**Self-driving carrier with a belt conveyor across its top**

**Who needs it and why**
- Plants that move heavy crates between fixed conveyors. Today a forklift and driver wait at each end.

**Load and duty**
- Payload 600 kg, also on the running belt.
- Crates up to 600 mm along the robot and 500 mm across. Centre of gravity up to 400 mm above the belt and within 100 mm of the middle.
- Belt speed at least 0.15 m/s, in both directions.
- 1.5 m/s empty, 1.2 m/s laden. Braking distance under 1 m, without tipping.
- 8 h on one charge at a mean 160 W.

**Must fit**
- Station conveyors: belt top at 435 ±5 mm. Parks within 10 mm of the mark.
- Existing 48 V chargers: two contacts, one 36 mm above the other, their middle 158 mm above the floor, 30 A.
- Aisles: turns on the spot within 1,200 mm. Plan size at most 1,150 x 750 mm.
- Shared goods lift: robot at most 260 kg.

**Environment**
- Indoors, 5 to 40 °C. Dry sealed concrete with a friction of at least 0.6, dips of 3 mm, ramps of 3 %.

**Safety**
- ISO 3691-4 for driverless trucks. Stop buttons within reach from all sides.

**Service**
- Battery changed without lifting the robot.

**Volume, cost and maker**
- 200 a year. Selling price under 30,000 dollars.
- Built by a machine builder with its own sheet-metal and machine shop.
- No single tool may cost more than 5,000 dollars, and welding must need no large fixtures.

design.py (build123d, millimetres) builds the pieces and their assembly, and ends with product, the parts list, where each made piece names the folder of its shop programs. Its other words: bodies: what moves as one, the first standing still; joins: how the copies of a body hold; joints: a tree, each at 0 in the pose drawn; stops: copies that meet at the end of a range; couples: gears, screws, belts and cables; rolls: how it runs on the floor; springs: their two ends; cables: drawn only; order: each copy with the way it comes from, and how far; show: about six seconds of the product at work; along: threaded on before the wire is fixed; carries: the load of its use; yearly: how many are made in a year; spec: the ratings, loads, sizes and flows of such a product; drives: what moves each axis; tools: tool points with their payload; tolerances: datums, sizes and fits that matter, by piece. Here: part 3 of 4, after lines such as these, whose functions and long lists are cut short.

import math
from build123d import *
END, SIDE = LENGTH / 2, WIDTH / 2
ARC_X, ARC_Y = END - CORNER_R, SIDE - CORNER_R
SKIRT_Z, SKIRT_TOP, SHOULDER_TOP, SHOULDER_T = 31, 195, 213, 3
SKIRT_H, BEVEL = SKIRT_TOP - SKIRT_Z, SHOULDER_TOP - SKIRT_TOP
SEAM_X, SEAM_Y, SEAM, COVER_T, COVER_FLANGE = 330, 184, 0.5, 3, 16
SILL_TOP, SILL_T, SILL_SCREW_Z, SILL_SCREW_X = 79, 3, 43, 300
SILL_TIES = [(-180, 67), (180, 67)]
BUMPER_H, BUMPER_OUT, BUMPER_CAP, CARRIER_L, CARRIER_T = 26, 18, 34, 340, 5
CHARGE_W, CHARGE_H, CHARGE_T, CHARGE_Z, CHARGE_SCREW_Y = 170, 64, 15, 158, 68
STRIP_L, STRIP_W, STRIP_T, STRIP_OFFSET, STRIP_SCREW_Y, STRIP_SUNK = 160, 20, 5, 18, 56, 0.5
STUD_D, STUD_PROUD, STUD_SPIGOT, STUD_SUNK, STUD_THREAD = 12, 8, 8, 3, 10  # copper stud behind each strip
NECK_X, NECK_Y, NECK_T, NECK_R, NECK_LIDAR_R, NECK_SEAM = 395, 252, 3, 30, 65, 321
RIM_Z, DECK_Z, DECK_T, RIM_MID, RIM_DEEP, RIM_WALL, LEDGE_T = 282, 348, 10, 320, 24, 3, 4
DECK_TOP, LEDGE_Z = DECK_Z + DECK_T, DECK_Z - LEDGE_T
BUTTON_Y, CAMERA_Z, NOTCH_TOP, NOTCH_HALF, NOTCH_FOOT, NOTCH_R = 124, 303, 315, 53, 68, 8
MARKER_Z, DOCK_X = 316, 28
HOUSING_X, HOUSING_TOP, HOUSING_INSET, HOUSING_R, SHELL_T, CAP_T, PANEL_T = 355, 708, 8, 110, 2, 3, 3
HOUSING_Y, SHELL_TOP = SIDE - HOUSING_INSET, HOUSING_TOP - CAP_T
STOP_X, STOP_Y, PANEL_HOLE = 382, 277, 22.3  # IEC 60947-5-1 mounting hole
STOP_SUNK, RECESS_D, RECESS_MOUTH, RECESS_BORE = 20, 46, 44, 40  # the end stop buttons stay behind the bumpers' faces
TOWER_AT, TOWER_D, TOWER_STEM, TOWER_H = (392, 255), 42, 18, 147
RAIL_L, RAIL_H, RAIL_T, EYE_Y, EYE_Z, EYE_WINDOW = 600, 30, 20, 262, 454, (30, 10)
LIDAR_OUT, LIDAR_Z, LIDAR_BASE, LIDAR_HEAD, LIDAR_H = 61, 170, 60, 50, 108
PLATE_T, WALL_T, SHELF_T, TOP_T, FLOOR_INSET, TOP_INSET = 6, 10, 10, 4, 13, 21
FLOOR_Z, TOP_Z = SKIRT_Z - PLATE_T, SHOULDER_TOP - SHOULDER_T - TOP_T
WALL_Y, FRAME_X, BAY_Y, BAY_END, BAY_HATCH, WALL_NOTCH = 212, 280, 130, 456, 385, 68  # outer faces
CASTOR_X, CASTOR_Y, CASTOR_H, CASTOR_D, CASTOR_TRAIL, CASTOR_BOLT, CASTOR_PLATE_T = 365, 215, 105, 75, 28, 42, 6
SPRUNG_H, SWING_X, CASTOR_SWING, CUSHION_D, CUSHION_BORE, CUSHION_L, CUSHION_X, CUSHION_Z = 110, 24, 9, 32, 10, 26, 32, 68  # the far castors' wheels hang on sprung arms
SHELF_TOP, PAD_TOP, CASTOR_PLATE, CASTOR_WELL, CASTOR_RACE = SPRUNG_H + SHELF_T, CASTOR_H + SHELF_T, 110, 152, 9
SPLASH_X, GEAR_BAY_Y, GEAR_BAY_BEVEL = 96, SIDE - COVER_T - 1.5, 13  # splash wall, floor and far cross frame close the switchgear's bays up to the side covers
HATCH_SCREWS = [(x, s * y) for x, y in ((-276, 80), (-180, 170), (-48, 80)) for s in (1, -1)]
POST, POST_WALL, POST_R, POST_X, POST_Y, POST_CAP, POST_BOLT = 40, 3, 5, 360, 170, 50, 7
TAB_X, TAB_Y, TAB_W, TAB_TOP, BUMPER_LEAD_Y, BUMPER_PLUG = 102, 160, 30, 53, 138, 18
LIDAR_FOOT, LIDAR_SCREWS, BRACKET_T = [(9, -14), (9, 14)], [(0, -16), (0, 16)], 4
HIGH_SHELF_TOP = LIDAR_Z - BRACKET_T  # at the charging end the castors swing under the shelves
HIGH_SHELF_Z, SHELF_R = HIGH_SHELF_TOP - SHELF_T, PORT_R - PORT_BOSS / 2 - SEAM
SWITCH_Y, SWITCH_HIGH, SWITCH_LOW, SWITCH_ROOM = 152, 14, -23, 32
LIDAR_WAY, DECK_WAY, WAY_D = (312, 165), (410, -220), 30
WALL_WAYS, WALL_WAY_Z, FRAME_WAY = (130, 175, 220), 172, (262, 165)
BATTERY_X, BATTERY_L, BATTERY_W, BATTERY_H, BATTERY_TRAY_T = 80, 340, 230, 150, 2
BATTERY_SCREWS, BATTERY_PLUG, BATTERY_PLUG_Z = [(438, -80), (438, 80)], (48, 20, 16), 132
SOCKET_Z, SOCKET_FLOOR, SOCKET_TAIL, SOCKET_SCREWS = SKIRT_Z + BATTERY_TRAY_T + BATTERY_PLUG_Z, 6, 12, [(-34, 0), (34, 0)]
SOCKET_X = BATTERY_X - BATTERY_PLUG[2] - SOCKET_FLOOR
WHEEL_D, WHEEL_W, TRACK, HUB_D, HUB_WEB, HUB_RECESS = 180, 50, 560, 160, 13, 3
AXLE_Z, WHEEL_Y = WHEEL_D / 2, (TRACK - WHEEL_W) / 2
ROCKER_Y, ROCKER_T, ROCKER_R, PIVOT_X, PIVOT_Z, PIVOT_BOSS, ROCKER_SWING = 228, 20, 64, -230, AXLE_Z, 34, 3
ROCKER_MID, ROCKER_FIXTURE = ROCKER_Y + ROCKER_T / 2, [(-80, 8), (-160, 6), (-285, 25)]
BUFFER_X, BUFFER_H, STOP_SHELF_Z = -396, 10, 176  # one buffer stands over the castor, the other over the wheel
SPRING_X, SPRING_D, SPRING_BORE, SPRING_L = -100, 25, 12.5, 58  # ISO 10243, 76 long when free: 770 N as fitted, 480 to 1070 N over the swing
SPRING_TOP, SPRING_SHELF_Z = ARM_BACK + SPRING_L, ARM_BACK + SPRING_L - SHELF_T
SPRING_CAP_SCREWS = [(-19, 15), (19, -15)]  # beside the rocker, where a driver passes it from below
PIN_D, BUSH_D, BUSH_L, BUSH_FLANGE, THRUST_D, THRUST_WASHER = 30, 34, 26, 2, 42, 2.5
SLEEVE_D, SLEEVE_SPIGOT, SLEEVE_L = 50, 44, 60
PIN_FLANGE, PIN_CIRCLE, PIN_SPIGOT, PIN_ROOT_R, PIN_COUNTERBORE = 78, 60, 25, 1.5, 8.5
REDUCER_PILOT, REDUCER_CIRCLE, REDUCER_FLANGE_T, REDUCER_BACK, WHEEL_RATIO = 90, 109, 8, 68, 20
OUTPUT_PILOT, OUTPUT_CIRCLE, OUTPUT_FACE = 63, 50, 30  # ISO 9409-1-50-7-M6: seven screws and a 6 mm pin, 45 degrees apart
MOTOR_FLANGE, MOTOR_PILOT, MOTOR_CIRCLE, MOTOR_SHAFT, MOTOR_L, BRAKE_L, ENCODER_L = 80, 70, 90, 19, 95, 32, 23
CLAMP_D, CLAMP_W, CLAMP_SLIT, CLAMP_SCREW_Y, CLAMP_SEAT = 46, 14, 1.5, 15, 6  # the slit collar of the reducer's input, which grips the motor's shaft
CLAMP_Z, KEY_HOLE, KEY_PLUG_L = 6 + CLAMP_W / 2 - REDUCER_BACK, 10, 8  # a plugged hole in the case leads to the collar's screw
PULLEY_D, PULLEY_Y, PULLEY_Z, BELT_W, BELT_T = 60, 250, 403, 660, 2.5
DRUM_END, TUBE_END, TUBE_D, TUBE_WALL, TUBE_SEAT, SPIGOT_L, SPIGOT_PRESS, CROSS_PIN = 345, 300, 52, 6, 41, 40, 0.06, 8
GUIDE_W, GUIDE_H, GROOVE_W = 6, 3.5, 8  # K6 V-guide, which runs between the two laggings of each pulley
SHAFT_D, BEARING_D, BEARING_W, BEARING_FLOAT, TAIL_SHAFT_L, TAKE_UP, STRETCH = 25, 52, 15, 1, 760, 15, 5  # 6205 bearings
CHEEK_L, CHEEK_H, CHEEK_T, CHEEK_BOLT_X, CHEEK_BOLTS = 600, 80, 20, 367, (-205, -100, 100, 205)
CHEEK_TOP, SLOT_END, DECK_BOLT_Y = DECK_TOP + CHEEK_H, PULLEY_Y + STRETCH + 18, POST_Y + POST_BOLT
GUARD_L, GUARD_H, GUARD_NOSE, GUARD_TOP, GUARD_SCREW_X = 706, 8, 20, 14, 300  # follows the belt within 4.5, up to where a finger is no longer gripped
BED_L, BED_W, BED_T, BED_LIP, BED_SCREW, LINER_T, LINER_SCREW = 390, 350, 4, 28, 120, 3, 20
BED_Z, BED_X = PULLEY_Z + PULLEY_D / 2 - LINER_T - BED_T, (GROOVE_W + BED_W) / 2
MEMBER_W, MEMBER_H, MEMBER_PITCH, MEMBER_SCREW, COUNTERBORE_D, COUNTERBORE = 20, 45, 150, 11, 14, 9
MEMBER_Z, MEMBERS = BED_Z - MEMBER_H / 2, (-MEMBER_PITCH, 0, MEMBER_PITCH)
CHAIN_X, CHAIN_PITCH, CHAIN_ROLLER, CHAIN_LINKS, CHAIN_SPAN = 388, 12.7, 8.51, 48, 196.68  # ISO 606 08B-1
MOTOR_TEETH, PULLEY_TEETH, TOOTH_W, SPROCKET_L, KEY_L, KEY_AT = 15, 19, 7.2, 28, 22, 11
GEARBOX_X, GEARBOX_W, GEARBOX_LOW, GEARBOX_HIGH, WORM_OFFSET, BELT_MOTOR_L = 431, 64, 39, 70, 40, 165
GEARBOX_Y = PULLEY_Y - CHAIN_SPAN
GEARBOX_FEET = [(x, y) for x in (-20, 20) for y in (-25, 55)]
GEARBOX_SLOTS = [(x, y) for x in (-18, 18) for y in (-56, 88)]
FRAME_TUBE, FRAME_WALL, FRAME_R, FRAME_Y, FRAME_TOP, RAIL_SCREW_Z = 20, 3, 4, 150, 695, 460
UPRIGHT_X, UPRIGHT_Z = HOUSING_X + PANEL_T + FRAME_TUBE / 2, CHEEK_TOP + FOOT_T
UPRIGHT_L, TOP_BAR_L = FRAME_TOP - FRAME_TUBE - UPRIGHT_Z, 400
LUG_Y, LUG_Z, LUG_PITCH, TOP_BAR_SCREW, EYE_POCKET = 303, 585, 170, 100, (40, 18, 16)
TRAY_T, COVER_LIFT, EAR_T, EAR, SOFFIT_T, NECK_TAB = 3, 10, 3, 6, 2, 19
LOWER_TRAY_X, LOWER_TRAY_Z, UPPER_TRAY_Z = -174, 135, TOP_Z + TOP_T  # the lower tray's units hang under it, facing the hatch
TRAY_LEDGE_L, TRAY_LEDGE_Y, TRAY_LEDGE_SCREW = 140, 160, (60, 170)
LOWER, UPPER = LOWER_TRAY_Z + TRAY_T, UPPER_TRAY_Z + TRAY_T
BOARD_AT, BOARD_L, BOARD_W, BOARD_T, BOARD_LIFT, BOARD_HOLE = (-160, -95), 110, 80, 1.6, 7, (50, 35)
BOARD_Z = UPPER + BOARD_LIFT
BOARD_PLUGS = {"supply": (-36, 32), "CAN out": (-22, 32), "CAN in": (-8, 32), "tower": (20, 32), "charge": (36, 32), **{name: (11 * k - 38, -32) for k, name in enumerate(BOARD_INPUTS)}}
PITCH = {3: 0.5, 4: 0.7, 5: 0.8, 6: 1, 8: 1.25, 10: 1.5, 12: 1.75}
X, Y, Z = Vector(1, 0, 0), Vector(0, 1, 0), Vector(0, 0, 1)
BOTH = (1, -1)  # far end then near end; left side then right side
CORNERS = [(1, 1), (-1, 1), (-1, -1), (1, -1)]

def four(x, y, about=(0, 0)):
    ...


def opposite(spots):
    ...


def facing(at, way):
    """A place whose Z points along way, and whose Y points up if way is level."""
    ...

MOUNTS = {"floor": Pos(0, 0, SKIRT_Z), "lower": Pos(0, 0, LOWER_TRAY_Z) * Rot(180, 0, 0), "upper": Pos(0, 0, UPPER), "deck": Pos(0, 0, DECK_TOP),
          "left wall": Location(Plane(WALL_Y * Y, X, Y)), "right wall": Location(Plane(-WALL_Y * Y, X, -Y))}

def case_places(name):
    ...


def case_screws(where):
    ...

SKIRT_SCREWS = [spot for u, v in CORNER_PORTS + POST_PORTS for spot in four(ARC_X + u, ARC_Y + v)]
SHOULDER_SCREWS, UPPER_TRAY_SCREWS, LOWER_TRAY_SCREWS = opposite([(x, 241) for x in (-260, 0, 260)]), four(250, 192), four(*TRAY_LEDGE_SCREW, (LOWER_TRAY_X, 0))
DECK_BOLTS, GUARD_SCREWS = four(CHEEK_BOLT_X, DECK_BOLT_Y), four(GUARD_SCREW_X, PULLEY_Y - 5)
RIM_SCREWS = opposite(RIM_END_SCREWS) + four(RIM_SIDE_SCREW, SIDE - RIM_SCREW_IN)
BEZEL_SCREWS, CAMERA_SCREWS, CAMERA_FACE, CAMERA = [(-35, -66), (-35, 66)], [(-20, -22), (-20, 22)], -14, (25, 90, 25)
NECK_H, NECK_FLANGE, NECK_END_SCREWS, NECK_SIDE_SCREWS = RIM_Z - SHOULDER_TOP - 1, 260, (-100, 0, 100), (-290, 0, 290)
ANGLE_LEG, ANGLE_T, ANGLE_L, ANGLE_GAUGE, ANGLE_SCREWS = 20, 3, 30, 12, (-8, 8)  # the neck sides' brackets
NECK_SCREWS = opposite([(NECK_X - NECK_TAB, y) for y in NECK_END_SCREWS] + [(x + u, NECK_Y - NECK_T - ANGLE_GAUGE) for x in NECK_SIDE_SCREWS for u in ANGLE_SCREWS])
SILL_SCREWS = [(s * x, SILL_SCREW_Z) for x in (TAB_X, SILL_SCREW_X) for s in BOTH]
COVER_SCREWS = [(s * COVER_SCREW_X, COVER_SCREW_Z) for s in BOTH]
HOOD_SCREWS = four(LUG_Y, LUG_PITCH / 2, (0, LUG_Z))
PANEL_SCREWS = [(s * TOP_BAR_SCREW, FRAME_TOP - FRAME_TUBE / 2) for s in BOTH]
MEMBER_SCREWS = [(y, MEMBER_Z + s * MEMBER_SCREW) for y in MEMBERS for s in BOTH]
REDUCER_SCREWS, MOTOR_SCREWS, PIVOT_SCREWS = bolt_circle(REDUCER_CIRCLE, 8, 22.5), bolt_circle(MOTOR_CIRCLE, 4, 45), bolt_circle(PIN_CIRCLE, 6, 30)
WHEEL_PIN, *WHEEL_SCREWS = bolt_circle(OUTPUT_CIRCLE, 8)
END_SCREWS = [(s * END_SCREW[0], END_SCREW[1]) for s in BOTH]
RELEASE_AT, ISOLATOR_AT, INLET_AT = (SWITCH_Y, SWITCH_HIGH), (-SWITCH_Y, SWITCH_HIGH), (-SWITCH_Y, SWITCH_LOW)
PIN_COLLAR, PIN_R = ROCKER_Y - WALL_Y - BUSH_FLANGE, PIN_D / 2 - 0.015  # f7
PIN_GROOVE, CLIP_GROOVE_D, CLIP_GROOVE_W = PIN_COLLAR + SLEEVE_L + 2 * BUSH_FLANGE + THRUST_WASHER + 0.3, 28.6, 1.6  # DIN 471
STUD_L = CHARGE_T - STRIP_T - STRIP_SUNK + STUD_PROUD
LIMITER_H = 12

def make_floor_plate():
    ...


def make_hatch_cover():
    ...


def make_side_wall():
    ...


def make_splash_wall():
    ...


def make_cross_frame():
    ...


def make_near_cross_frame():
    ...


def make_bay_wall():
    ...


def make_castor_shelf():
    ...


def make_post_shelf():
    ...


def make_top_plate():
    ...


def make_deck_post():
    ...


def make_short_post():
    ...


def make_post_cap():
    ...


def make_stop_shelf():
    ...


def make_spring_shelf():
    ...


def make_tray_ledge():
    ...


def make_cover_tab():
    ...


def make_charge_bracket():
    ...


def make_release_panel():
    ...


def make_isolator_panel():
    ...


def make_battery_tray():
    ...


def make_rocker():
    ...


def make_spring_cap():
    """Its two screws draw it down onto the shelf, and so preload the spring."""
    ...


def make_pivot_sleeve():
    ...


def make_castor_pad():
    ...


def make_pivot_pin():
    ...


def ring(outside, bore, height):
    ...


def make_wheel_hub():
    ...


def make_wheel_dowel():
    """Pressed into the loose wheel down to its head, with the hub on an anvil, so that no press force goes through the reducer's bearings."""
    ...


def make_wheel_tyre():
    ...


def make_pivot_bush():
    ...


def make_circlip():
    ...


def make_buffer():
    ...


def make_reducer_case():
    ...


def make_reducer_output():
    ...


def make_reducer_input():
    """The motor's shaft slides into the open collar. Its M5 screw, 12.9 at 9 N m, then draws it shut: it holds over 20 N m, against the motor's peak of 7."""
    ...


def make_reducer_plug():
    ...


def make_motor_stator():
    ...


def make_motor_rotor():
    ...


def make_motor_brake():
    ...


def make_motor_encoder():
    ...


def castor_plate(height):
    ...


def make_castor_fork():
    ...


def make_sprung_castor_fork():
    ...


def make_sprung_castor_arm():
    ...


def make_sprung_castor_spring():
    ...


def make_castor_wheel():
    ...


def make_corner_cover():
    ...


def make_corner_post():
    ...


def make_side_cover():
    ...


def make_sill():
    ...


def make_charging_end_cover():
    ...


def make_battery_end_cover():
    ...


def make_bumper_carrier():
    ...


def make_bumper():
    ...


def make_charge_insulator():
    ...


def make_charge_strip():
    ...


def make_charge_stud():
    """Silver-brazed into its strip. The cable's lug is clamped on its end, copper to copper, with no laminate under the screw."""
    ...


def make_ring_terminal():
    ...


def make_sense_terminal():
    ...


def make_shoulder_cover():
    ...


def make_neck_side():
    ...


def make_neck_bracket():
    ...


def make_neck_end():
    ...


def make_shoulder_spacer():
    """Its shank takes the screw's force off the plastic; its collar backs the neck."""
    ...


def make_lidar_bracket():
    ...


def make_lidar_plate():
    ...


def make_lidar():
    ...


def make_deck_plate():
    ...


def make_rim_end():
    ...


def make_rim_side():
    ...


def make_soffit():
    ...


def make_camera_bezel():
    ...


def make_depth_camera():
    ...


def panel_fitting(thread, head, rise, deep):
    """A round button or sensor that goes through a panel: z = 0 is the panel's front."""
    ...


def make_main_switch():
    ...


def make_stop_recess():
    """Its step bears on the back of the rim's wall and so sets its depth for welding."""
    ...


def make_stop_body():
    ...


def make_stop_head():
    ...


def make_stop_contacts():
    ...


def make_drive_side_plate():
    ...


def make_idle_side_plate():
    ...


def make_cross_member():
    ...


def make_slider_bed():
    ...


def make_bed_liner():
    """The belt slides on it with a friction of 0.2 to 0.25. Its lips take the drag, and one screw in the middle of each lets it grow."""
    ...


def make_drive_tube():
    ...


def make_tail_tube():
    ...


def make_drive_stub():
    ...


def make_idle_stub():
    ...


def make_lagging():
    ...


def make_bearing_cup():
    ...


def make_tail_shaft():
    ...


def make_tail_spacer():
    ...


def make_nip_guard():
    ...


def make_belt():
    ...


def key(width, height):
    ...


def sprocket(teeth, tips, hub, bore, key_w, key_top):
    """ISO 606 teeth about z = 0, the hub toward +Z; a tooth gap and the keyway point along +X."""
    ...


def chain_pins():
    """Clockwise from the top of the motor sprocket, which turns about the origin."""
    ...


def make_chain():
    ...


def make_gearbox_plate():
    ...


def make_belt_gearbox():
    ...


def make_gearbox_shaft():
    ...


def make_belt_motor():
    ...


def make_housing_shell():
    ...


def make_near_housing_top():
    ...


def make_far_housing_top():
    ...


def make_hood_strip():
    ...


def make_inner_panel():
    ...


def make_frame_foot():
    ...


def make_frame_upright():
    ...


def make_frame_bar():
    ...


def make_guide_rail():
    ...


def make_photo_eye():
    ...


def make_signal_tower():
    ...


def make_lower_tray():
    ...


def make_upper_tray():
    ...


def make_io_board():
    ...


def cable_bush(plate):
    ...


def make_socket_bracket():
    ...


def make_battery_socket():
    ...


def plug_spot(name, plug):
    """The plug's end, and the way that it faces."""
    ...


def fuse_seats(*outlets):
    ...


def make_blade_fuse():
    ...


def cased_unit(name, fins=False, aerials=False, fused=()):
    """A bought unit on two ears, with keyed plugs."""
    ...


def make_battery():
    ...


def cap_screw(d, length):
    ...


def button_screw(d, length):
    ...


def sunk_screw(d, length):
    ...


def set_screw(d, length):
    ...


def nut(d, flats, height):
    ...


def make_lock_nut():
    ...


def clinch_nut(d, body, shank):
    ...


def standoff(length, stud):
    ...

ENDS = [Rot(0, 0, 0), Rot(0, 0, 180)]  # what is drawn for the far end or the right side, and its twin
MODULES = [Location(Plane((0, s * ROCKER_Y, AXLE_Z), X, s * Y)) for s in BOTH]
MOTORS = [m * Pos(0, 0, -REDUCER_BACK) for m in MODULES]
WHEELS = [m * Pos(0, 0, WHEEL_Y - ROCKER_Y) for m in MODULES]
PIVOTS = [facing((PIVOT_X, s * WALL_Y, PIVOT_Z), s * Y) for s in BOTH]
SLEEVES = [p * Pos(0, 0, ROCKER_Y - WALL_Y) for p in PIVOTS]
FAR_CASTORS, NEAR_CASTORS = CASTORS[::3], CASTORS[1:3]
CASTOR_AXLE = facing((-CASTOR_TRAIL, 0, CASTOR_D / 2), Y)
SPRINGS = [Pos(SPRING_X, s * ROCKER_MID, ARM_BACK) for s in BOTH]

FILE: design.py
SHELVES = [Location(Plane((sx * CASTOR_X, sy * CASTOR_Y, (SPRUNG_H if sx > 0 else HIGH_SHELF_Z) + SHELF_T * (sx != sy)), sx * X, sx * sy * Z)) for sx, sy in CORNERS]
SKIRT_CORNERS = [Location(Plane((sx * ARC_X, sy * ARC_Y, SKIRT_Z + SKIRT_H / 2), sx * X, sx * sy * Z)) for sx, sy in CORNERS]

BRACKETS = [e * Pos(CASTOR_X, CASTOR_Y, z) * Rot(0, 0, 45) for e, z in zip(ENDS, (SHELF_TOP, HIGH_SHELF_TOP))]
LIDARS = [e * Pos(CASTOR_X, CASTOR_Y, LIDAR_Z) * Rot(0, 0, 45) * Pos(LIDAR_OUT, 0) for e in ENDS]
FLANKS = [facing((0, s * SIDE, 0), s * Y) for s in BOTH]
BUMPERS = [facing((s * END, 0, SILL_SCREW_Z), s * X) for s in BOTH]
SERVICE, CHARGER = [facing((s * (BAY_END + PLATE_T), 0, CHARGE_Z), s * X) for s in BOTH]
RELEASE, ISOLATOR, INLET = [SERVICE * Pos(spot) for spot in (RELEASE_AT, ISOLATOR_AT, INLET_AT)]
CHARGER_BACK = facing((-BAY_END - PLATE_T, 0, CHARGE_Z), X)
LUGS = [CHARGER_BACK * Pos(0, s * STRIP_OFFSET, STUD_PROUD) for s in BOTH]
DOCK = facing((SOCKET_X, 0, SOCKET_Z), X)
RIM_ENDS = [e * Pos(END, 0, RIM_MID) for e in ENDS]
STOPS = [e * facing((END - STOP_SUNK, BUTTON_Y, RIM_MID), X) * Rot(0, 0, 90) for e in ENDS] + [Pos(-STOP_X, s * STOP_Y, HOUSING_TOP) for s in BOTH]
BUTTONS = [e * facing((END, -BUTTON_Y, RIM_MID), X) for e in ENDS]
MARKERS = [f * Pos(0, MARKER_Z) for f in FLANKS]
DOCKERS = [f * Pos(DOCK_X, MARKER_Z) for f in FLANKS]
FLIP = Rot(180, 0, 0)
BEHIND = Pos(0, 0, -RIM_WALL) * FLIP
TOWER = Pos(*TOWER_AT, HOUSING_TOP)
GEARBOX = Pos(GEARBOX_X, GEARBOX_Y, PULLEY_Z)
PANELS = [facing((s * HOUSING_X, 0, 0), -s * X) for s in BOTH]
DRIVE_ENDS, TAIL_ENDS = [[facing((0, y, PULLEY_Z), s * X) for s in BOTH] for y in (PULLEY_Y, -PULLEY_Y)]
MOTOR_PIN, PULLEY_PIN = chain_pins()[0], chain_pins()[20] - CHAIN_SPAN * X  # a roller on each sprocket sets its turn
MOTOR_SPROCKET = facing((CHAIN_X, GEARBOX_Y, PULLEY_Z), -X) * Rot(0, 0, math.degrees(math.atan2(MOTOR_PIN.Y, -MOTOR_PIN.X)))
PULLEY_SPROCKET = DRIVE_ENDS[0] * Pos(0, 0, CHAIN_X) * Rot(0, 0, math.degrees(math.atan2(PULLEY_PIN.Y, PULLEY_PIN.X)))
SOFFIT_DROP = LEDGE_Z - RIM_Z - SOFFIT_T


def at(places, piece, shift=Location()):
    return [place * shift * piece for place in places]


def on(spots, z, way=Z):
    return [facing((x, y, z), way) for x, y in spots]


def within(places, inner):
    return [place * spot for place in places for spot in inner]


def up(z):
    return Pos(0, 0, z)


def either_side(x, y, z, t):
    """A flat piece on the left, and the same turned over on the right."""
    return [Pos(x, y, z), Pos(x, -y, z + t) * FLIP]


def ears(*mounts):
    return [MOUNTS[mount] * spot for mount in mounts for spot in on(case_screws(mount), EAR_T)]


if __name__ == "__main__":
    assembly = Compound(children=[
        up(FLOOR_Z) * make_floor_plate(),  # Floor plate-1
        *at([facing((0, y, SKIRT_Z), -Y) for y in (WALL_Y, WALL_T - WALL_Y)], make_side_wall()),  # Side wall
        facing((FRAME_X - PLATE_T, 0, SKIRT_Z), X) * make_cross_frame(),  # Cross frame-1
        facing((PLATE_T - FRAME_X, 0, SKIRT_Z), -X) * make_near_cross_frame(),  # Near cross frame-1
        *at([facing((sx * FRAME_X, sy * (BAY_Y - PLATE_T * (sx != sy)), SKIRT_Z), -sx * Y) for sx, sy in CORNERS], make_bay_wall()),  # Bay wall
        *at(SHELVES[::3], make_castor_shelf()),  # Castor shelf
        *at(SHELVES[1:3], make_post_shelf()),  # Post shelf
        up(TOP_Z) * make_top_plate(),  # Top plate-1
        *at(on(four(POST_X, POST_Y)[::3], SHELF_TOP), make_deck_post()),  # Deck post
        *at(on(four(POST_X, POST_Y)[1:3], HIGH_SHELF_TOP), make_short_post()),  # Short post
        *at([Location((x, y, DECK_Z - SHELF_T), 90 * k) for k, (x, y) in enumerate(four(POST_X, POST_Y))], make_post_cap()),  # Post cap
        *at(ENDS, make_stop_shelf(), Pos(0, ROCKER_MID, STOP_SHELF_Z)),  # Stop shelf
        *at(either_side(SPRING_X, ROCKER_MID, SPRING_SHELF_Z, SHELF_T), make_spring_shelf()),  # Spring shelf
        *at(either_side(LOWER_TRAY_X, TRAY_LEDGE_Y, LOWER_TRAY_Z - SHELF_T, SHELF_T), make_tray_ledge()),  # Tray ledge
        *at([facing((SPLASH_X + TOP_T * (s < 0), s * WALL_Y, SKIRT_Z), s * X) for s in BOTH], make_splash_wall()),  # Splash wall
        *at(within(FLANKS, on(SILL_SCREWS[:2], -FLOOR_INSET)) + within(BUMPERS, on([(TAB_Y, 0), (-TAB_Y, 0)], -FLOOR_INSET)), make_cover_tab()),  # Cover tab
        CHARGER_BACK * make_charge_bracket(),  # Charge bracket-1
        SERVICE * Pos(SWITCH_Y, 0, -PLATE_T) * make_release_panel(),  # Release panel-1
        SERVICE * Pos(-SWITCH_Y, 0, -PLATE_T) * make_isolator_panel(),  # Isolator panel-1
        Pos(BATTERY_X, 0, SKIRT_Z) * make_battery_tray(),  # Battery tray-1
        DOCK * up(-PLATE_T) * make_socket_bracket(),  # Socket bracket-1

        *at(NEAR_CASTORS, castor_plate(CASTOR_H)),  # Castor plate
        *at(NEAR_CASTORS, make_castor_fork()),  # Castor fork
        *at(NEAR_CASTORS, make_castor_wheel(), CASTOR_AXLE),  # Castor wheel
        *at(FAR_CASTORS, castor_plate(SPRUNG_H)),  # Sprung castor plate
        *at(FAR_CASTORS, make_sprung_castor_fork()),  # Sprung castor fork
        *at(FAR_CASTORS, make_sprung_castor_arm()),  # Sprung castor arm
        *at(FAR_CASTORS, make_sprung_castor_spring(), facing((CUSHION_X, 0, CUSHION_Z), X)),  # Sprung castor spring
        *at(FAR_CASTORS, make_castor_wheel(), CASTOR_AXLE),  # Sprung castor wheel
        *at(within(NEAR_CASTORS + at(FAR_CASTORS, up(SPRUNG_H - CASTOR_H)), on(four(CASTOR_BOLT, CASTOR_BOLT), CASTOR_H - CASTOR_PLATE_T, -Z)), cap_screw(10, 16)),  # Castor screw, thread lock
        *at([facing((0, s * ROCKER_MID + ROCKER_T / 2, AXLE_Z), -Y) for s in BOTH], make_rocker()),  # Rocker
        *at(SLEEVES, make_pivot_sleeve()),  # Pivot sleeve
        *at(either_side(-CASTOR_X, CASTOR_Y, CASTOR_H, SHELF_T), make_castor_pad()),  # Castor pad
        *at(within(SLEEVES, [up(SLEEVE_L), FLIP]), make_pivot_bush()),  # Pivot bush
        *at(PIVOTS, make_pivot_pin()),  # Pivot pin
        *at(within(PIVOTS, on(PIVOT_SCREWS, PIN_COLLAR - PIN_COUNTERBORE)), cap_screw(8, 16)),  # Pivot screw, thread lock
        *at(PIVOTS, ring(THRUST_D, PIN_D + 0.1, THRUST_WASHER), up(PIN_GROOVE - THRUST_WASHER)),  # Pivot washer
        *at(PIVOTS, make_circlip(), up(PIN_GROOVE + 0.05)),  # Circlip
        *at([facing((x, s * ROCKER_MID, z), -Z) for s in BOTH for x, z in ((BUFFER_X, HIGH_SHELF_Z), (0, STOP_SHELF_Z))], make_buffer()),  # Buffer
        *at(SPRINGS, cap_screw(6, 12)),  # Spring seat screw, thread lock
        *at(SPRINGS, ring(SPRING_D, SPRING_BORE, SPRING_L)),  # Rocker spring
        *at(either_side(SPRING_X, ROCKER_MID, SPRING_TOP, PLATE_T), make_spring_cap()),  # Spring cap
        *at(on([(SPRING_X + x, s * (ROCKER_MID + y)) for s in BOTH for x, y in SPRING_CAP_SCREWS], SPRING_SHELF_Z, -Z), cap_screw(6, 25)),  # Spring cap screw, thread lock
        *at(MODULES, make_reducer_case()),  # Reducer case
        *at(MODULES, make_reducer_output()),  # Reducer output
        *at(MODULES, make_reducer_input()),  # Reducer input
        *at(MODULES, cap_screw(5, 20), facing((CLAMP_SEAT, CLAMP_SCREW_Y, CLAMP_Z), X)),  # Clamp screw, thread lock
        *at(MODULES, make_reducer_plug(), facing((MOTOR_FLANGE / 2, CLAMP_SCREW_Y, CLAMP_Z), X)),  # Reducer plug
        *at(within(MODULES, on(REDUCER_SCREWS, -REDUCER_FLANGE_T, -Z)), cap_screw(5, 20)),  # Reducer screw
        *at(MOTORS, make_motor_stator()),  # Wheel motor stator
        *at(MOTORS, make_motor_rotor()),  # Wheel motor rotor
        *at(MOTORS, make_motor_brake(), up(-MOTOR_L - BRAKE_L)),  # Wheel brake
        *at(MOTORS, make_motor_encoder(), up(-MOTOR_L - BRAKE_L - ENCODER_L)),  # Wheel encoder
        *at(within(MOTORS, on(MOTOR_SCREWS, -8, -Z)), cap_screw(5, 16)),  # Motor screw
        *at(WHEELS, make_wheel_hub()),  # Wheel hub
        *at(WHEELS, make_wheel_tyre(), up(1)),  # Wheel tyre
        *at(MODULES, make_wheel_dowel(), Pos(*WHEEL_PIN, OUTPUT_FACE)),  # Wheel dowel
        *at(within(WHEELS, on(WHEEL_SCREWS, HUB_WEB)), cap_screw(6, 20)),  # Wheel screw, thread lock

        *at(SKIRT_CORNERS, make_corner_cover()),  # Corner cover
        *at(SKIRT_CORNERS, make_corner_post()),  # Corner post
        *at(on(SKIRT_SCREWS, FLOOR_Z, -Z), button_screw(5, 16)),  # Corner screw
        *at(FLANKS, make_side_cover(), Pos(0, SKIRT_Z, -COVER_T)),  # Side cover
        *at(within(FLANKS, on(SILL_TIES, -COVER_T, -Z)), clinch_nut(5, 8.7, 6.4)),  # Sill nut
        *at(within(FLANKS, on(COVER_SCREWS, 0)), button_screw(5, 10)),  # Cover screw, thread lock
        *at(FLANKS, make_sill(), Pos(0, SKIRT_Z)),  # Sill
        *at(within(FLANKS, on(SILL_SCREWS + SILL_TIES, SILL_T)), button_screw(5, 12)),  # Sill screw
        Location((END, 0, SKIRT_Z), 90) * make_battery_end_cover(),  # Battery end cover-1
        Location((-END, 0, SKIRT_Z), -90) * make_charging_end_cover(),  # Charging end cover-1
        *at(within([SERVICE, CHARGER], on(END_SCREWS, 0)), standoff(COVER_LIFT, 6)),  # Cover standoff
        *at(within([SERVICE, CHARGER], on(END_SCREWS, COVER_LIFT + COVER_T)), sunk_screw(4, 10)),  # End cover screw
        *at(BUMPERS, make_bumper_carrier()),  # Bumper carrier
        *at(within(BUMPERS, on([(TAB_Y, 0), (-TAB_Y, 0)], CARRIER_T)), sunk_screw(5, 16)),  # Carrier screw
        *at(BUMPERS, make_bumper()),  # Bumper
        CHARGER * make_charge_insulator(),  # Charge insulator-1
        *at([CHARGER * Pos(0, s * STRIP_OFFSET, CHARGE_T - STRIP_T - STRIP_SUNK) for s in BOTH], make_charge_strip()),  # Charge strip
        *at(within([CHARGER], on(four(STRIP_SCREW_Y, STRIP_OFFSET), CHARGE_T - STRIP_SUNK)), sunk_screw(5, 25)),  # Strip screw
        *at([CHARGER_BACK * Pos(0, s * STRIP_OFFSET, STUD_PROUD - STUD_L) for s in BOTH], make_charge_stud()),  # Charge stud
        *at(LUGS, make_ring_terminal()),  # Ring terminal
        *at(LUGS, make_sense_terminal(), up(1)),  # Sense terminal
        *at(LUGS, ring(9.2, 5.1, 1.2), up(2)),  # Terminal washer
        *at(LUGS, button_screw(5, 10), up(3.2)),  # Terminal screw
        *at(within([CHARGER_BACK], on(four(STRIP_SCREW_Y, STRIP_OFFSET), 0)), make_lock_nut()),  # Strip nut
        *at([CHARGER * Pos(s * CHARGE_SCREW_Y, 0, CHARGE_T) for s in BOTH], sunk_screw(5, 25)),  # Insulator screw
        BRACKETS[0] * make_lidar_bracket(),  # Lidar bracket-1
        BRACKETS[1] * make_lidar_plate(),  # Lidar plate-1
        *at(within(BRACKETS, on(LIDAR_FOOT, BRACKET_T)), button_screw(5, 12)),  # Bracket screw, thread lock
        *at(LIDARS, make_lidar()),  # Lidar
        *at(within(LIDARS, on(LIDAR_SCREWS, -BRACKET_T, -Z)), button_screw(4, 10)),  # Lidar screw
        up(SKIRT_TOP) * make_shoulder_cover(),  # Shoulder cover-1
        *at(on(SHOULDER_SCREWS, TOP_Z + TOP_T), make_shoulder_spacer()),  # Shoulder spacer
        *at(on(SHOULDER_SCREWS, TOP_Z + TOP_T + LIMITER_H), button_screw(4, 16)),  # Shoulder cover screw

        DOCK * make_battery_socket(),  # Battery socket-1
        *at(within([DOCK], on(SOCKET_SCREWS, EAR_T)), button_screw(4, 8)),  # Socket screw
        Pos(BATTERY_X, 0, SKIRT_Z + BATTERY_TRAY_T) * make_battery(),  # Battery-1
        *at(on(BATTERY_SCREWS, SKIRT_Z + BATTERY_TRAY_T + EAR_T), cap_screw(6, 12)),  # Battery screw, thread lock
        up(FLOOR_Z) * FLIP * make_hatch_cover(),  # Hatch cover-1
        *at(on(HATCH_SCREWS, FLOOR_Z - COVER_T, -Z), sunk_screw(4, 10)),  # Hatch screw, thread lock
        MOUNTS["lower"] * Pos(LOWER_TRAY_X, 0, -TRAY_T) * make_lower_tray(),  # Lower tray-1
        up(UPPER_TRAY_Z) * make_upper_tray(),  # Upper tray-1
        *at(within([MOUNTS["lower"]], on(case_screws("lower"), -TRAY_T, -Z)), clinch_nut(4, 7.9, 5.4)),  # Lower tray nut
        *at(on(case_screws("upper"), UPPER_TRAY_Z, -Z), clinch_nut(4, 7.9, 5.4)),  # Upper tray nut
        *at(on(LOWER_TRAY_SCREWS, LOWER) + on(UPPER_TRAY_SCREWS, UPPER), button_screw(4, 8)),  # Tray screw, thread lock
        *at(case_places("Servo drive"), cased_unit("Servo drive", fins=True)),  # Servo drive
        *at(case_places("Converter"), cased_unit("Converter", fins=True)),  # Converter
        *at(case_places("Drive bus"), cased_unit("Drive bus", fused=("drive 1", "drive 2", "deck", "chopper"))),  # Drive bus
        *at(within(case_places("Drive bus"), fuse_seats("drive 1", "drive 2")), make_blade_fuse()),  # Wheel drive fuse
        *at(within(case_places("Drive bus"), fuse_seats("deck")), make_blade_fuse()),  # Belt drive fuse
        *at(within(case_places("Drive bus"), fuse_seats("chopper")), make_blade_fuse()),  # Chopper fuse
        *at(case_places("Brake relay"), cased_unit("Brake relay")),  # Brake relay
        *at(case_places("Precharge relay"), cased_unit("Precharge relay")),  # Precharge relay
        *at(case_places("Contactor"), cased_unit("Contactor")),  # Contactor
        *at(case_places("Dock monitor"), cased_unit("Dock monitor")),  # Dock monitor
        *at(case_places("Main fuse"), cased_unit("Main fuse")),  # Main fuse
        *at(case_places("Distribution block"), cased_unit("Distribution block")),  # Distribution block
        *at(case_places("Brake chopper"), cased_unit("Brake chopper", fins=True)),  # Brake chopper
        *at(case_places("Braking resistor"), cased_unit("Braking resistor", fins=True)),  # Braking resistor
        *at(case_places("Speaker"), cased_unit("Speaker")),  # Speaker
        *at(case_places("Computer"), cased_unit("Computer", fins=True)),  # Computer
        *at(case_places("Safety controller"), cased_unit("Safety controller")),  # Safety controller
        *at(case_places("Supply distributor"), cased_unit("Supply distributor")),  # Supply distributor
        *at(case_places("Ethernet switch"), cased_unit("Ethernet switch")),  # Ethernet switch
        *at(case_places("Radio"), cased_unit("Radio", aerials=True)),  # Radio
        *at(case_places("Deck connector"), cased_unit("Deck connector")),  # Deck connector
        *at(ears("floor"), button_screw(4, 8)),  # Bay unit screw
        *at(ears("lower"), button_screw(4, 10)),  # Lower unit screw
        *at(ears("left wall", "right wall"), button_screw(4, 10)),  # Wall unit screw
        *at(ears("upper"), button_screw(4, 10)),  # Upper unit screw
        *at(ears("deck"), button_screw(4, 12)),  # Deck unit screw, thread lock
        ISOLATOR * make_main_switch(),  # Main switch-1
        ISOLATOR * nut(22, 26, 4),  # Main switch nut-1
        RELEASE * panel_fitting(22, 27, 15, 34),  # Brake release switch-1
        RELEASE * up(-PLATE_T) * FLIP * nut(22, 26, 4),  # Brake release nut-1
        INLET * panel_fitting(22, 27, 13, 24),  # Charger socket-1
        INLET * up(-PLATE_T) * FLIP * nut(22, 26, 4),  # Charger socket nut-1
        *at(on(four(*BOARD_HOLE, BOARD_AT), UPPER_TRAY_Z), ring(4.2, 3, TRAY_T + BOARD_LIFT)),  # Board standoff
        Pos(*BOARD_AT, BOARD_Z) * make_io_board(),  # IO board-1
        *at(on(four(*BOARD_HOLE, BOARD_AT), BOARD_Z + BOARD_T), cap_screw(3, 8)),  # Board screw

        up(DECK_Z) * make_deck_plate(),  # Deck plate-1
        *at(on(DECK_BOLTS, UPRIGHT_Z), cap_screw(8, 110)),  # Deck bolt
        *at(on(opposite([LIDAR_WAY]), TOP_Z + TOP_T), cable_bush(TOP_T)),  # Chassis cable bush
        *at(on(opposite([DECK_WAY]), DECK_TOP), cable_bush(DECK_T)),  # Deck cable bush
        *at([facing((x, s * WALL_Y, WALL_WAY_Z), s * Y) for s in BOTH for x in WALL_WAYS], cable_bush(WALL_T)),  # Wall cable bush
        *at([facing((FRAME_X, s * FRAME_WAY[0], FRAME_WAY[1]), X) for s in BOTH], cable_bush(PLATE_T)),  # Frame cable bush
        *at(ENDS, make_nip_guard(), Pos(0, PULLEY_Y, DECK_TOP)),  # Nip guard
        *at(on(GUARD_SCREWS, DECK_TOP + GUARD_H), sunk_screw(5, 16)),  # Guard screw
        *at(RIM_ENDS, make_rim_end()),  # Rim end
        *at(STOPS[:2], make_stop_recess()),  # Stop recess
        *at(ENDS[::-1], make_rim_side(), Pos(0, -SIDE, RIM_MID)),  # Rim side
        *at(on(RIM_SCREWS, LEDGE_Z, -Z), standoff(SOFFIT_DROP, 12)),  # Rim standoff
        up(RIM_Z) * make_soffit(),  # Soffit-1
        *at(on(RIM_SCREWS, RIM_Z, -Z), button_screw(4, 8)),  # Soffit screw
        *at(on(NECK_SCREWS, RIM_Z + SOFFIT_T), clinch_nut(4, 7.9, 5.4)),  # Neck nut
        *at(ENDS, make_neck_end(), up(RIM_Z)),  # Neck end
        *at(within(ENDS, on([(x, NECK_Y - NECK_T) for x in NECK_SIDE_SCREWS], RIM_Z, -Z)), make_neck_bracket()),  # Neck bracket
        *at(ENDS, make_neck_side(), facing((0, NECK_Y - NECK_T, RIM_Z), Y)),  # Neck side
        *at(within(ENDS, on([(x, NECK_Y) for x in NECK_SIDE_SCREWS], RIM_Z - ANGLE_GAUGE, Y)), button_screw(4, 8)),  # Neck side screw
        *at(on(NECK_SCREWS, RIM_Z - NECK_T, -Z), button_screw(4, 8)),  # Neck screw
        *at(RIM_ENDS, make_camera_bezel()),  # Camera bezel
        *at(within(RIM_ENDS, on(BEZEL_SCREWS, DECK_Z - 5 - RIM_MID, -Z)), button_screw(4, 12)),  # Bezel screw
        *at(RIM_ENDS, make_depth_camera(), Pos(CAMERA_FACE, 0, CAMERA_Z - RIM_MID)),  # Depth camera
        *at(within(RIM_ENDS, on(CAMERA_SCREWS, CAMERA_Z + CAMERA[2] / 2 + 4 - RIM_MID)), cap_screw(3, 8)),  # Camera screw
        *at(STOPS, make_stop_body()),  # Emergency stop body
        *at(STOPS, make_stop_head()),  # Emergency stop head
        *at(STOPS, nut(22, 26, 6), BEHIND),  # Emergency stop nut
        *at(STOPS, make_stop_contacts()),  # Emergency stop contacts
        *at(BUTTONS, panel_fitting(22, 27, 2.5, 34)),  # Start button
        *at(BUTTONS, nut(22, 26, 4), BEHIND),  # Start button nut
        *at(MARKERS, panel_fitting(16, 18, 1.5, 34)),  # Marker camera
        *at(MARKERS, nut(16, 20, 4), BEHIND),  # Marker camera nut
        *at(DOCKERS, panel_fitting(8, 10, 1.5, 28)),  # Docking sensor
        *at(DOCKERS, nut(8, 11, 3), BEHIND),  # Docking sensor nut

        facing((HOUSING_X, 0, PULLEY_Z), X) * make_drive_side_plate(),  # Drive side plate-1
        facing((-HOUSING_X, 0, PULLEY_Z), -X) * make_idle_side_plate(),  # Idle side plate-1
        *at([Pos(0, y, MEMBER_Z) for y in MEMBERS], make_cross_member()),  # Cross member
        *at(within(PANELS, on(MEMBER_SCREWS, COUNTERBORE - CHEEK_T, -Z)), cap_screw(8, 25)),  # Member screw
        *at(ENDS, make_slider_bed(), Pos(BED_X, 0, BED_Z + BED_T)),  # Slider bed
        *at(on(opposite(four(BED_SCREW, MEMBER_PITCH, (BED_X, 0))), BED_Z + BED_T), sunk_screw(4, 12)),  # Bed screw
        *at(ENDS, make_bed_liner(), Pos(BED_X, 0, BED_Z + BED_T + LINER_T)),  # Bed liner
        *at(within(ENDS, [facing((BED_X, s * (BED_L / 2 + LINER_T), BED_Z + BED_T - LINER_SCREW), s * Y) for s in BOTH]), button_screw(4, 8)),  # Liner screw
        PULLEY_SPROCKET * up(-CHAIN_X) * make_drive_tube(),  # Drive tube-1
        PULLEY_SPROCKET * facing((0, -25, TUBE_END - SPIGOT_L / 2 - CHAIN_X), Y) * ring(CROSS_PIN, 5, 50),  # Stub pin-1
        PULLEY_SPROCKET * up(TUBE_END - CHAIN_X) * make_drive_stub(),  # Drive stub-1
        DRIVE_ENDS[1] * up(TUBE_END) * make_idle_stub(),  # Idle stub-1
        *at(DRIVE_ENDS + TAIL_ENDS, make_lagging(), up(GROOVE_W / 2)),  # Lagging
        TAIL_ENDS[0] * make_tail_tube(),  # Tail tube-1
        *at(TAIL_ENDS, make_bearing_cup(), up(TUBE_END)),  # Bearing cup
        *at(within(DRIVE_ENDS, [up(HOUSING_X)]) + within(TAIL_ENDS, [up(DRUM_END - BEARING_W)]), ring(33.6, SHAFT_D, BEARING_W)),  # Bearing inner ring
        *at(within(DRIVE_ENDS, [up(HOUSING_X)]) + within(TAIL_ENDS, [up(DRUM_END - BEARING_W)]), ring(BEARING_D, 34, BEARING_W)),  # Bearing outer ring
        Pos(0, -PULLEY_Y, PULLEY_Z) * make_tail_shaft(),  # Tail shaft-1
        *at(TAIL_ENDS, make_tail_spacer(), up(DRUM_END)),  # Tail spacer
        *at([facing((s * CHEEK_BOLT_X, -CHEEK_L / 2, PULLEY_Z), -Y) for s in BOTH], cap_screw(10, 70)),  # Take-up screw
        *at([facing((s * CHEEK_BOLT_X, 0.2 - SLOT_END, PULLEY_Z), Y) for s in BOTH], nut(10, 16, 5)),  # Take-up nut, thread lock
        up(PULLEY_Z) * make_belt(),  # Conveyor belt-1

        PULLEY_SPROCKET * sprocket(PULLEY_TEETH, 82.4, 60, SHAFT_D, 8, 15.8),  # Pulley sprocket-1
        PULLEY_SPROCKET * Pos(SHAFT_D / 2 - 4, 0, KEY_AT) * key(8, 7),  # Pulley key-1
        MOTOR_SPROCKET * sprocket(MOTOR_TEETH, 66.2, 45, 20, 6, 12.8),  # Motor sprocket-1
        MOTOR_SPROCKET * Pos(6.5, 0, KEY_AT) * key(6, 6),  # Motor key-1
        *at([place * facing((0, r + 12, SPROCKET_L / 2), Y) for place, r in ((PULLEY_SPROCKET, SHAFT_D / 2), (MOTOR_SPROCKET, 10))], set_screw(6, 12)),  # Sprocket screw
        facing((CHAIN_X, GEARBOX_Y, PULLEY_Z), X) * make_chain(),  # Chain-1
        GEARBOX * up(-GEARBOX_LOW) * Rot(0, 180, 0) * make_gearbox_plate(),  # Gearbox plate-1
        GEARBOX * make_belt_gearbox(),  # Belt gearbox-1
        MOTOR_SPROCKET * make_gearbox_shaft(),  # Gearbox shaft-1
        GEARBOX * Pos(0, WORM_OFFSET, GEARBOX_HIGH) * make_belt_motor(),  # Belt motor-1
        *at(within([GEARBOX], on(GEARBOX_FEET, -GEARBOX_LOW - PLATE_T, -Z)), sunk_screw(6, 16)),  # Gearbox screw
        *at(within([GEARBOX], on(GEARBOX_SLOTS, -GEARBOX_LOW)), ring(12, 6.4, 1.6)),  # Tension washer
        *at(within([GEARBOX], on(GEARBOX_SLOTS, 1.6 - GEARBOX_LOW)), cap_screw(6, 16)),  # Tension screw

        *at(ENDS, make_frame_foot(), Pos(CHEEK_BOLT_X, 0, CHEEK_TOP)),  # Frame foot
        *at(within(ENDS, on([(UPRIGHT_X, s * FRAME_Y) for s in BOTH], UPRIGHT_Z)), make_frame_upright()),  # Frame upright
        *at(ENDS, make_frame_bar(), facing((UPRIGHT_X, TOP_BAR_L / 2, FRAME_TOP - FRAME_TUBE / 2), -Y)),  # Frame bar
        *at(on(opposite([(CHEEK_BOLT_X, y) for y in CHEEK_BOLTS]), UPRIGHT_Z), cap_screw(8, 100)),  # Conveyor bolt
        *at(PANELS, make_inner_panel(), Pos(0, CHEEK_TOP, -PANEL_T)),  # Inner panel
        *at(within(PANELS, on(PANEL_SCREWS, 0)), sunk_screw(3, 10)),  # Panel screw
        *at(PANELS, make_guide_rail(), Pos(0, CHEEK_TOP + RAIL_H / 2)),  # Guide rail
        *at(within(PANELS, on([(s * EYE_Y, EYE_Z) for s in BOTH], 0)), make_photo_eye()),  # Photo-eye
        *at(within(PANELS, on([(s * FRAME_Y, RAIL_SCREW_Z) for s in BOTH], -PANEL_T - FRAME_TUBE, -Z)), ring(12, 6.4, 1.6)),  # Rail washer
        *at(within(PANELS, on([(s * FRAME_Y, RAIL_SCREW_Z) for s in BOTH], -PANEL_T - FRAME_TUBE - 1.6, -Z)), cap_screw(6, 35)),  # Rail screw
        *at(ENDS, make_housing_shell(), Pos(HOUSING_X, 0, DECK_TOP + SEAM)),  # Housing shell
        Pos(HOUSING_X, 0, SHELL_TOP) * make_far_housing_top(),  # Far housing top-1
        Location((-HOUSING_X, 0, SHELL_TOP), 180) * make_near_housing_top(),  # Near housing top-1
        *at(within(PANELS, on([(s * LUG_Y, LUG_Z) for s in BOTH], -PANEL_T - PLATE_T)), make_hood_strip()),  # Hood strip
        *at(within(PANELS, on(HOOD_SCREWS, 0)), sunk_screw(3, 10)),  # Hood screw
        TOWER * make_signal_tower(),  # Signal tower-1
        TOWER * up(-CAP_T) * FLIP * ring(37, 13, 3),  # Signal tower washer-1
        TOWER * up(-CAP_T - 3) * FLIP * nut(12, 18, 6),  # Signal tower nut-1
    ])


def n(name, *numbers):
    return [f"{name}-{k}" for k in numbers]


def every(name, count):
    return n(name, *range(1, count + 1))


def lot(name, k, size):
    """The copies that belong to the k-th corner, side or end."""
    return n(name, *range((k - 1) * size + 1, k * size + 1))


def put(copies, way=None, travel=30):
    step = {"put": [copies] if isinstance(copies, str) else copies}
    return step if way is None else {**step, "from": list(way), "travel": travel}


def group(name, steps, way, travel):
    return [{"group": name, "steps": steps}, put("@" + name, way, travel)]


def made(material, finish, *names):
    return {name: {"folder": name.lower().replace(" ", "_"), "material": material, "finish": finish} for name in names}


def standard(size, *names, finish="zinc steel"):
    return {name: {"bought": size, "finish": finish} for name in names}


def bought(name, material, finish, grams, *threads):
    return {"bought": name, "material": material, "finish": finish, "grams": grams, "threads": list(threads)}


def tapped(d, spots, z0, z1, pitch=None):
    return [{"male": False, "d": d, "pitch": pitch or PITCH[d], "from": [x, y, z0], "to": [x, y, z1]} for x, y in spots]


def clamp_thread(d, x0, x1, pitch=None):
    """A tapped hole of the reducer, in line with its clamp screw."""
    return {"male": False, "d": d, "pitch": pitch or PITCH[d], "from": [x0, CLAMP_SCREW_Y, CLAMP_Z], "to": [x1, CLAMP_SCREW_Y, CLAMP_Z]}


def stud(d, z0, z1, pitch=None):
    return {"male": True, "d": d, "pitch": pitch or PITCH[d], "from": [0, 0, z0], "to": [0, 0, z1]}


def with_nut(piece, nut_piece, name, finish, grams, d, pitch, deep, nut_h):
    return {piece: bought(name, "PA6", finish, grams, stud(d, 0, -deep, pitch)), nut_piece: bought(name, "steel", "steel", d // 5, *tapped(d, [(0, 0)], 0, nut_h, pitch))}


def socket(place, point, way, body="chassis"):
    """Where a cable ends: its body, the point, and the way in which it leaves."""
    start = (place * Pos(*point)).position
    return body, start, (place * Pos(Vector(point) + way)).position - start


def plug(name, which, copy=1):
    return socket(case_places(name)[copy - 1], *plug_spot(name, which))


def header(name):
    return socket(Pos(*BOARD_AT, BOARD_Z + BOARD_T), (*BOARD_PLUGS[name], 0), Z)


def cable(d, colour, start, end, *via):
    # Both ends leave their plugs straight; the plug shells, the service slack and the ties along each run are not drawn
    route = [Vector(via[0])]
    for point in map(Vector, via[1:]):
        run = point - route[-1]
        route += [route[-1] + run.normalized() * 45, point - run.normalized() * 45, point] if run.length > 130 else [point]
    points = [start[1], start[1] + start[2] * 2 * d, *route, end[1] + end[2] * 2 * d, end[1]]
    ways = [((b - a).normalized() + (c - b).normalized()).normalized() for a, b, c in zip(points[1:], points[2:], points[3:-1])]
    through = [start, *[("chassis", p, w) for p, w in zip(points[2:], ways)], (end[0], end[1], -end[2])]
    return {"d": d, "finish": colour + " rubber", "through": [[body, [round(v, 1) for v in p], [round(v, 2) for v in w]] for body, p, w in through]}


def twin(s, *points):
    return [(s * x, s * y, z) for x, y, z in points]


def riser(x, y):
    """Up through the slot of the upper tray."""
    return [(x, y, 185), (x, y, 270)]


def wall_way(side, k, u=0, v=0):
    """From a side bay inward, through the k-th bush of its wall."""
    return [(WALL_WAYS[k - 1] + u, side * (WALL_Y + out), WALL_WAY_Z + v) for out in (28, 6, -18, -40)]


def frame_way(side, u=0, v=0):
    """From a corner at the battery end into the side bay."""
    return [(FRAME_X + out, side * FRAME_WAY[0] + u, FRAME_WAY[1] + v) for out in (30, 6, -12, -28)]


def deck_way(u, v):
    """From inside the neck, over the soffit and up into the far housing."""
    x, y = DECK_WAY[0] + u, DECK_WAY[1] + v
    return [(290, -110 + u, 312 - v), (x - 15, -125 + u, 312 - v), (x, y + 40, 314 - v), (x, y, DECK_Z - 3), (x, y, DECK_TOP + 12)]


STEEL, SHEET, PROFILE, BAR = "mild steel S235", "aluminium 5052-H32", "aluminium 6063-T6", "aluminium 6061-T6"
WHITE, GREY, DARK, BLACK = "#f2f2f4 paint", "#9a9a9a paint", "#454547 paint", "black paint"
CASTOR = "low twin-wheel swivel castor 75 mm, polyurethane, sealed ball races, plate 110 x 110, 300 kg"
SPRUNG_CASTOR = "spring-loaded twin-wheel swivel castor 75 mm, sealed ball races, plate 110 x 110, 300 kg, polyurethane spring: 500 N preload, 300 N/mm and 8 mm of travel at the wheel"
REDUCER = "planetary reducer size 90, two stages, 20:1, output flange on taper roller bearings, 130 N m"
WHEEL_MOTOR = "servo motor 48 V 750 W, 2.4 N m at 3000 rpm, 3200 rpm at light load, flange 80, with spring brake 24 V 2 N m and 17-bit encoder with a second, safe sin/cos channel"
BELT_MOTOR = "brushless worm gear motor 48 V 600 W, 40:1, 50 N m, 75 rpm, with holding brake and Hall encoder"
STOP_BUTTON = "emergency stop button 22 mm, 36 mm head, twist release, 2 NC"
MAIN_SWITCH = "battery isolator switch 48 V 100 A, 22 mm hole, two M8 studs"
HANDS = list(zip((1, 2), BOTH, ("left", "right")))
CASTOR_NAMES = ["far left castor", "near left castor", "near right castor", "far right castor"]
SIDE_OF = {1: 1, 2: 1, 3: 2, 4: 2}  # of each corner
BRANCH_FUSES = [*every("Wheel drive fuse", 2), "Belt drive fuse-1", "Chopper fuse-1"]
CASTOR_WHEELS = ["Sprung castor wheel-1", "Castor wheel-1", "Castor wheel-2", "Sprung castor wheel-2"]
BAY_EARS, LOWER_EARS, UPPER_EARS = [len(case_screws(mount)) for mount in ("floor", "lower", "upper")]

pieces = {
    **made(STEEL, BLACK, "Floor plate", "Side wall", "Cross frame", "Near cross frame", "Bay wall", "Castor shelf", "Post shelf", "Top plate", "Deck post", "Short post", "Post cap", "Stop shelf",
           "Spring shelf", "Tray ledge", "Splash wall", "Cover tab", "Charge bracket", "Release panel", "Isolator panel", "Battery tray", "Socket bracket", "Lidar bracket", "Lidar plate",
           "Frame foot", "Frame upright", "Frame bar"),
    **made(STEEL, "zinc steel", "Slider bed", "Gearbox plate", "Castor pad", "Spring cap", "Neck bracket"),
    **made("structural steel S355", "zinc steel", "Rocker", "Pivot sleeve", "Wheel hub", "Drive tube", "Drive stub", "Idle stub", "Tail tube", "Bearing cup"),
    **made("steel C45", "zinc steel", "Pivot pin", "Wheel dowel"),
    **made("steel C45", "steel", "Tail shaft"),
    **made("free-cutting steel 11SMnPb30", "zinc steel", "Tail spacer"),
    **made("acetal (POM)", "black plastic", "Bed liner"),
    **made("TPU", "black rubber", "Wheel tyre"),
    **made("rubber NBR", "black rubber", "Lagging"),
    **made(PROFILE, DARK, "Corner cover"),
    **made(PROFILE, GREY, "Corner post"),
    **made(PROFILE, WHITE, "Rim end", "Rim side"),
    **made(PROFILE, "aluminium", "Bumper carrier"),
    **made(SHEET, GREY, "Sill"),
    **made(SHEET, WHITE, "Side cover", "Battery end cover", "Charging end cover", "Soffit", "Inner panel", "Housing shell", "Far housing top", "Near housing top", "Hood strip"),
    **made(SHEET, "aluminium", "Lower tray", "Upper tray", "Hatch cover"),
    **made(BAR, "#d4d4d6 paint", "Deck plate"),
    **made(BAR, WHITE, "Stop recess"),
    **made(BAR, "aluminium", "Drive side plate", "Idle side plate", "Cross member", "Guide rail", "Nip guard", "Shoulder spacer"),
    **made("ABS", "#f2f2f4 plastic", "Shoulder cover", "Neck end", "Neck side"),
    **made("resin", "#f2f2f4 plastic", "Camera bezel"),
    **made("phenolic laminate", "#8a6a5e plastic", "Charge insulator"),
    **made("copper", "copper", "Charge strip", "Charge stud"),
    **made("FR4", "green plastic", "IO board"),
    **standard("ISO4762 M3x8", "Board screw", "Camera screw"),
    **standard("ISO4762 M5x16", "Motor screw"),
    **standard("ISO4762 M5x20", "Reducer screw", "Clamp screw, thread lock"),
    **standard("ISO4762 M6x12", "Battery screw, thread lock", "Spring seat screw, thread lock"),
    **standard("ISO4762 M6x20", "Wheel screw, thread lock"),
    **standard("ISO4762 M6x25", "Spring cap screw, thread lock"),
    **standard("ISO4762 M6x16", "Tension screw"),
    **standard("ISO4762 M6x35", "Rail screw"),
    **standard("ISO4762 M8x25", "Member screw"),
    **standard("ISO4762 M8x100", "Conveyor bolt"),
    **standard("ISO4762 M8x110", "Deck bolt"),
    **standard("ISO4762 M10x16", "Castor screw, thread lock"),
    **standard("ISO4762 M8x16", "Pivot screw, thread lock"),
    **standard("ISO7380 M4x8", "Socket screw", "Tray screw, thread lock", "Bay unit screw", "Soffit screw", "Neck screw", "Neck side screw", "Liner screw"),
    **standard("ISO7380 M4x10", "Lidar screw", "Lower unit screw", "Wall unit screw", "Upper unit screw"),
    **standard("ISO7380 M4x12", "Deck unit screw, thread lock", "Bezel screw"),
    **standard("ISO7380 M4x16", "Shoulder cover screw"),
    **standard("ISO7380 M5x10", "Cover screw, thread lock", "Terminal screw"),
    **standard("ISO7380 M5x12", "Sill screw", "Bracket screw, thread lock"),
    **standard("ISO7380 M5x16", "Corner screw"),
    **standard("ISO10642 M3x10", "Panel screw", "Hood screw", finish=WHITE),
    **standard("ISO10642 M4x10", "End cover screw", finish=WHITE),
    **standard("ISO10642 M4x10", "Hatch screw, thread lock"),
    **standard("ISO10642 M4x12", "Bed screw"),
    **standard("ISO10642 M5x16", "Carrier screw", "Guard screw"),
    **standard("ISO10642 M5x25", "Strip screw", "Insulator screw"),
    **standard("ISO10642 M6x16", "Gearbox screw"),
    **standard("ISO4026 M6x12", "Sprocket screw"),
    **standard("ISO7040 M5", "Strip nut"),
    **standard("ISO4035 M10", "Take-up nut, thread lock"),
    **standard("ISO4035 M12", "Signal tower nut"),
    **standard("ISO7089 M6", "Tension washer", "Rail washer"),
    **standard("CLINCH M4", "Neck nut", "Lower tray nut", "Upper tray nut"),
    **standard("CLINCH M5", "Sill nut"),
    **standard("STANDOFF M3x10", "Board standoff"),
    **standard("BEARING 6205", "Bearing inner ring", "Bearing outer ring", finish="steel"),  # sealed and greased for life; balls and seals are not drawn
    "Take-up screw": bought("socket head cap screw DIN 912 M10 x 70, threaded to the head, with nylon locking patch", "steel", "zinc steel", 48, stud(10, 0, -70)),
    "Chassis cable bush": bought("split snap bush for a 30 mm hole, 4 mm panel", "PA6", "black plastic", 2),
    "Deck cable bush": bought("split snap bush for a 30 mm hole, 10 mm panel", "PA6", "black plastic", 3),
    "Wall cable bush": bought("split snap bush for a 30 mm hole, 10 mm panel", "PA6", "black plastic", 3),
    "Frame cable bush": bought("split snap bush for a 30 mm hole, 6 mm panel", "PA6", "black plastic", 2),
    "Battery socket": bought("blind-mate drawer connector, two poles of 100 A and six signal pins, floating contacts", "PA6", "black plastic", 70),
    "Signal tower washer": bought("large washer ISO 7093 M12", "steel", "zinc steel", 22),
    "Pivot washer": bought("support washer DIN 988 30 x 42 x 2.5", "steel", "steel", 13),
    "Circlip": bought("external circlip DIN 471 30 x 1.5", "spring steel", "blackened steel", 3),
    "Pivot bush": bought("flanged composite bush 30 x 34 x 26, flange 42", "bronze", "bronze", 46),
    "Stub pin": bought("slotted spring pin ISO 8752 8 x 50", "spring steel", "blackened steel", 11),
    "Terminal washer": bought("spring lock washer M5, DIN 127 B, 5.1 x 9.2 x 1.2", "spring steel", "zinc steel", 0.4),
    "Buffer": bought("rubber buffer 20 x 10, its M6 stud cut to 6 mm", "rubber", "black rubber", 9, stud(6, 0, -PLATE_T)),
    "Cover standoff": bought("male-female hexagon standoff M4 x 10 + 6", "brass", "brass", 3, stud(4, 0, -6), *tapped(4, [(0, 0)], COVER_LIFT, COVER_LIFT - 8)),
    "Rim standoff": bought("male-female hexagon standoff M4 x 60 + 12", "steel", "zinc steel", 20, stud(4, 0, -12), *tapped(4, [(0, 0)], SOFFIT_DROP, SOFFIT_DROP - 8)),
    "Pulley key": bought("parallel key DIN 6885 A 8 x 7 x 22", "steel", "steel", 9),
    "Motor key": bought("parallel key DIN 6885 A 6 x 6 x 22", "steel", "steel", 6),
    "Ring terminal": bought("ring terminal M5, 10 mm2", "copper", "tin", 4),
    "Sense terminal": bought("ring terminal M5, 1 mm2", "copper", "tin", 1),
    "Rocker spring": bought("compression die spring ISO 10243, medium load, 25 x 12.5, free length 76, 43 N/mm", "spring steel", "#2d4f86 paint", 95),
    "Castor plate": bought(CASTOR, "steel", "zinc steel", 950),
    "Castor fork": bought(CASTOR, "steel", "zinc steel", 700),
    "Castor wheel": bought(CASTOR, "polyurethane", "black plastic", 850),
    "Sprung castor plate": bought(SPRUNG_CASTOR, "steel", "zinc steel", 950),
    "Sprung castor fork": bought(SPRUNG_CASTOR, "steel", "zinc steel", 600),
    "Sprung castor arm": bought(SPRUNG_CASTOR, "steel", "zinc steel", 480),
    "Sprung castor spring": bought(SPRUNG_CASTOR, "polyurethane", "red plastic", 25),
    "Sprung castor wheel": bought(SPRUNG_CASTOR, "polyurethane", "black plastic", 850),
    "Reducer case": bought(REDUCER, "steel", "steel", 2600, *tapped(5, MOTOR_SCREWS, -REDUCER_BACK, 12 - REDUCER_BACK), clamp_thread(KEY_HOLE, MOTOR_FLANGE / 2, CLAMP_D / 2 + 2, 1)),
    "Reducer plug": bought("screw plug DIN 908 M10 x 1", "steel", "zinc steel", 7, stud(KEY_HOLE, 0, -KEY_PLUG_L, 1)),
    "Reducer output": bought(REDUCER, "steel", "blackened steel", 900, *tapped(6, WHEEL_SCREWS, OUTPUT_FACE, OUTPUT_FACE - 13)),
    "Reducer input": bought(REDUCER, "steel", "steel", 300, clamp_thread(5, -CLAMP_SLIT / 2, -math.sqrt(CLAMP_D ** 2 / 4 - CLAMP_SCREW_Y ** 2))),
    "Wheel motor stator": bought(WHEEL_MOTOR, "aluminium", BLACK, 1900),
    "Wheel motor rotor": bought(WHEEL_MOTOR, "steel", "steel", 900),
    "Wheel brake": bought(WHEEL_MOTOR, "steel", "steel", 700),
    "Wheel encoder": bought(WHEEL_MOTOR, "PA6", "black plastic", 100),
    "Belt gearbox": bought(BELT_MOTOR, "aluminium", "aluminium", 1900, *tapped(6, GEARBOX_FEET, -GEARBOX_LOW, 13 - GEARBOX_LOW)),
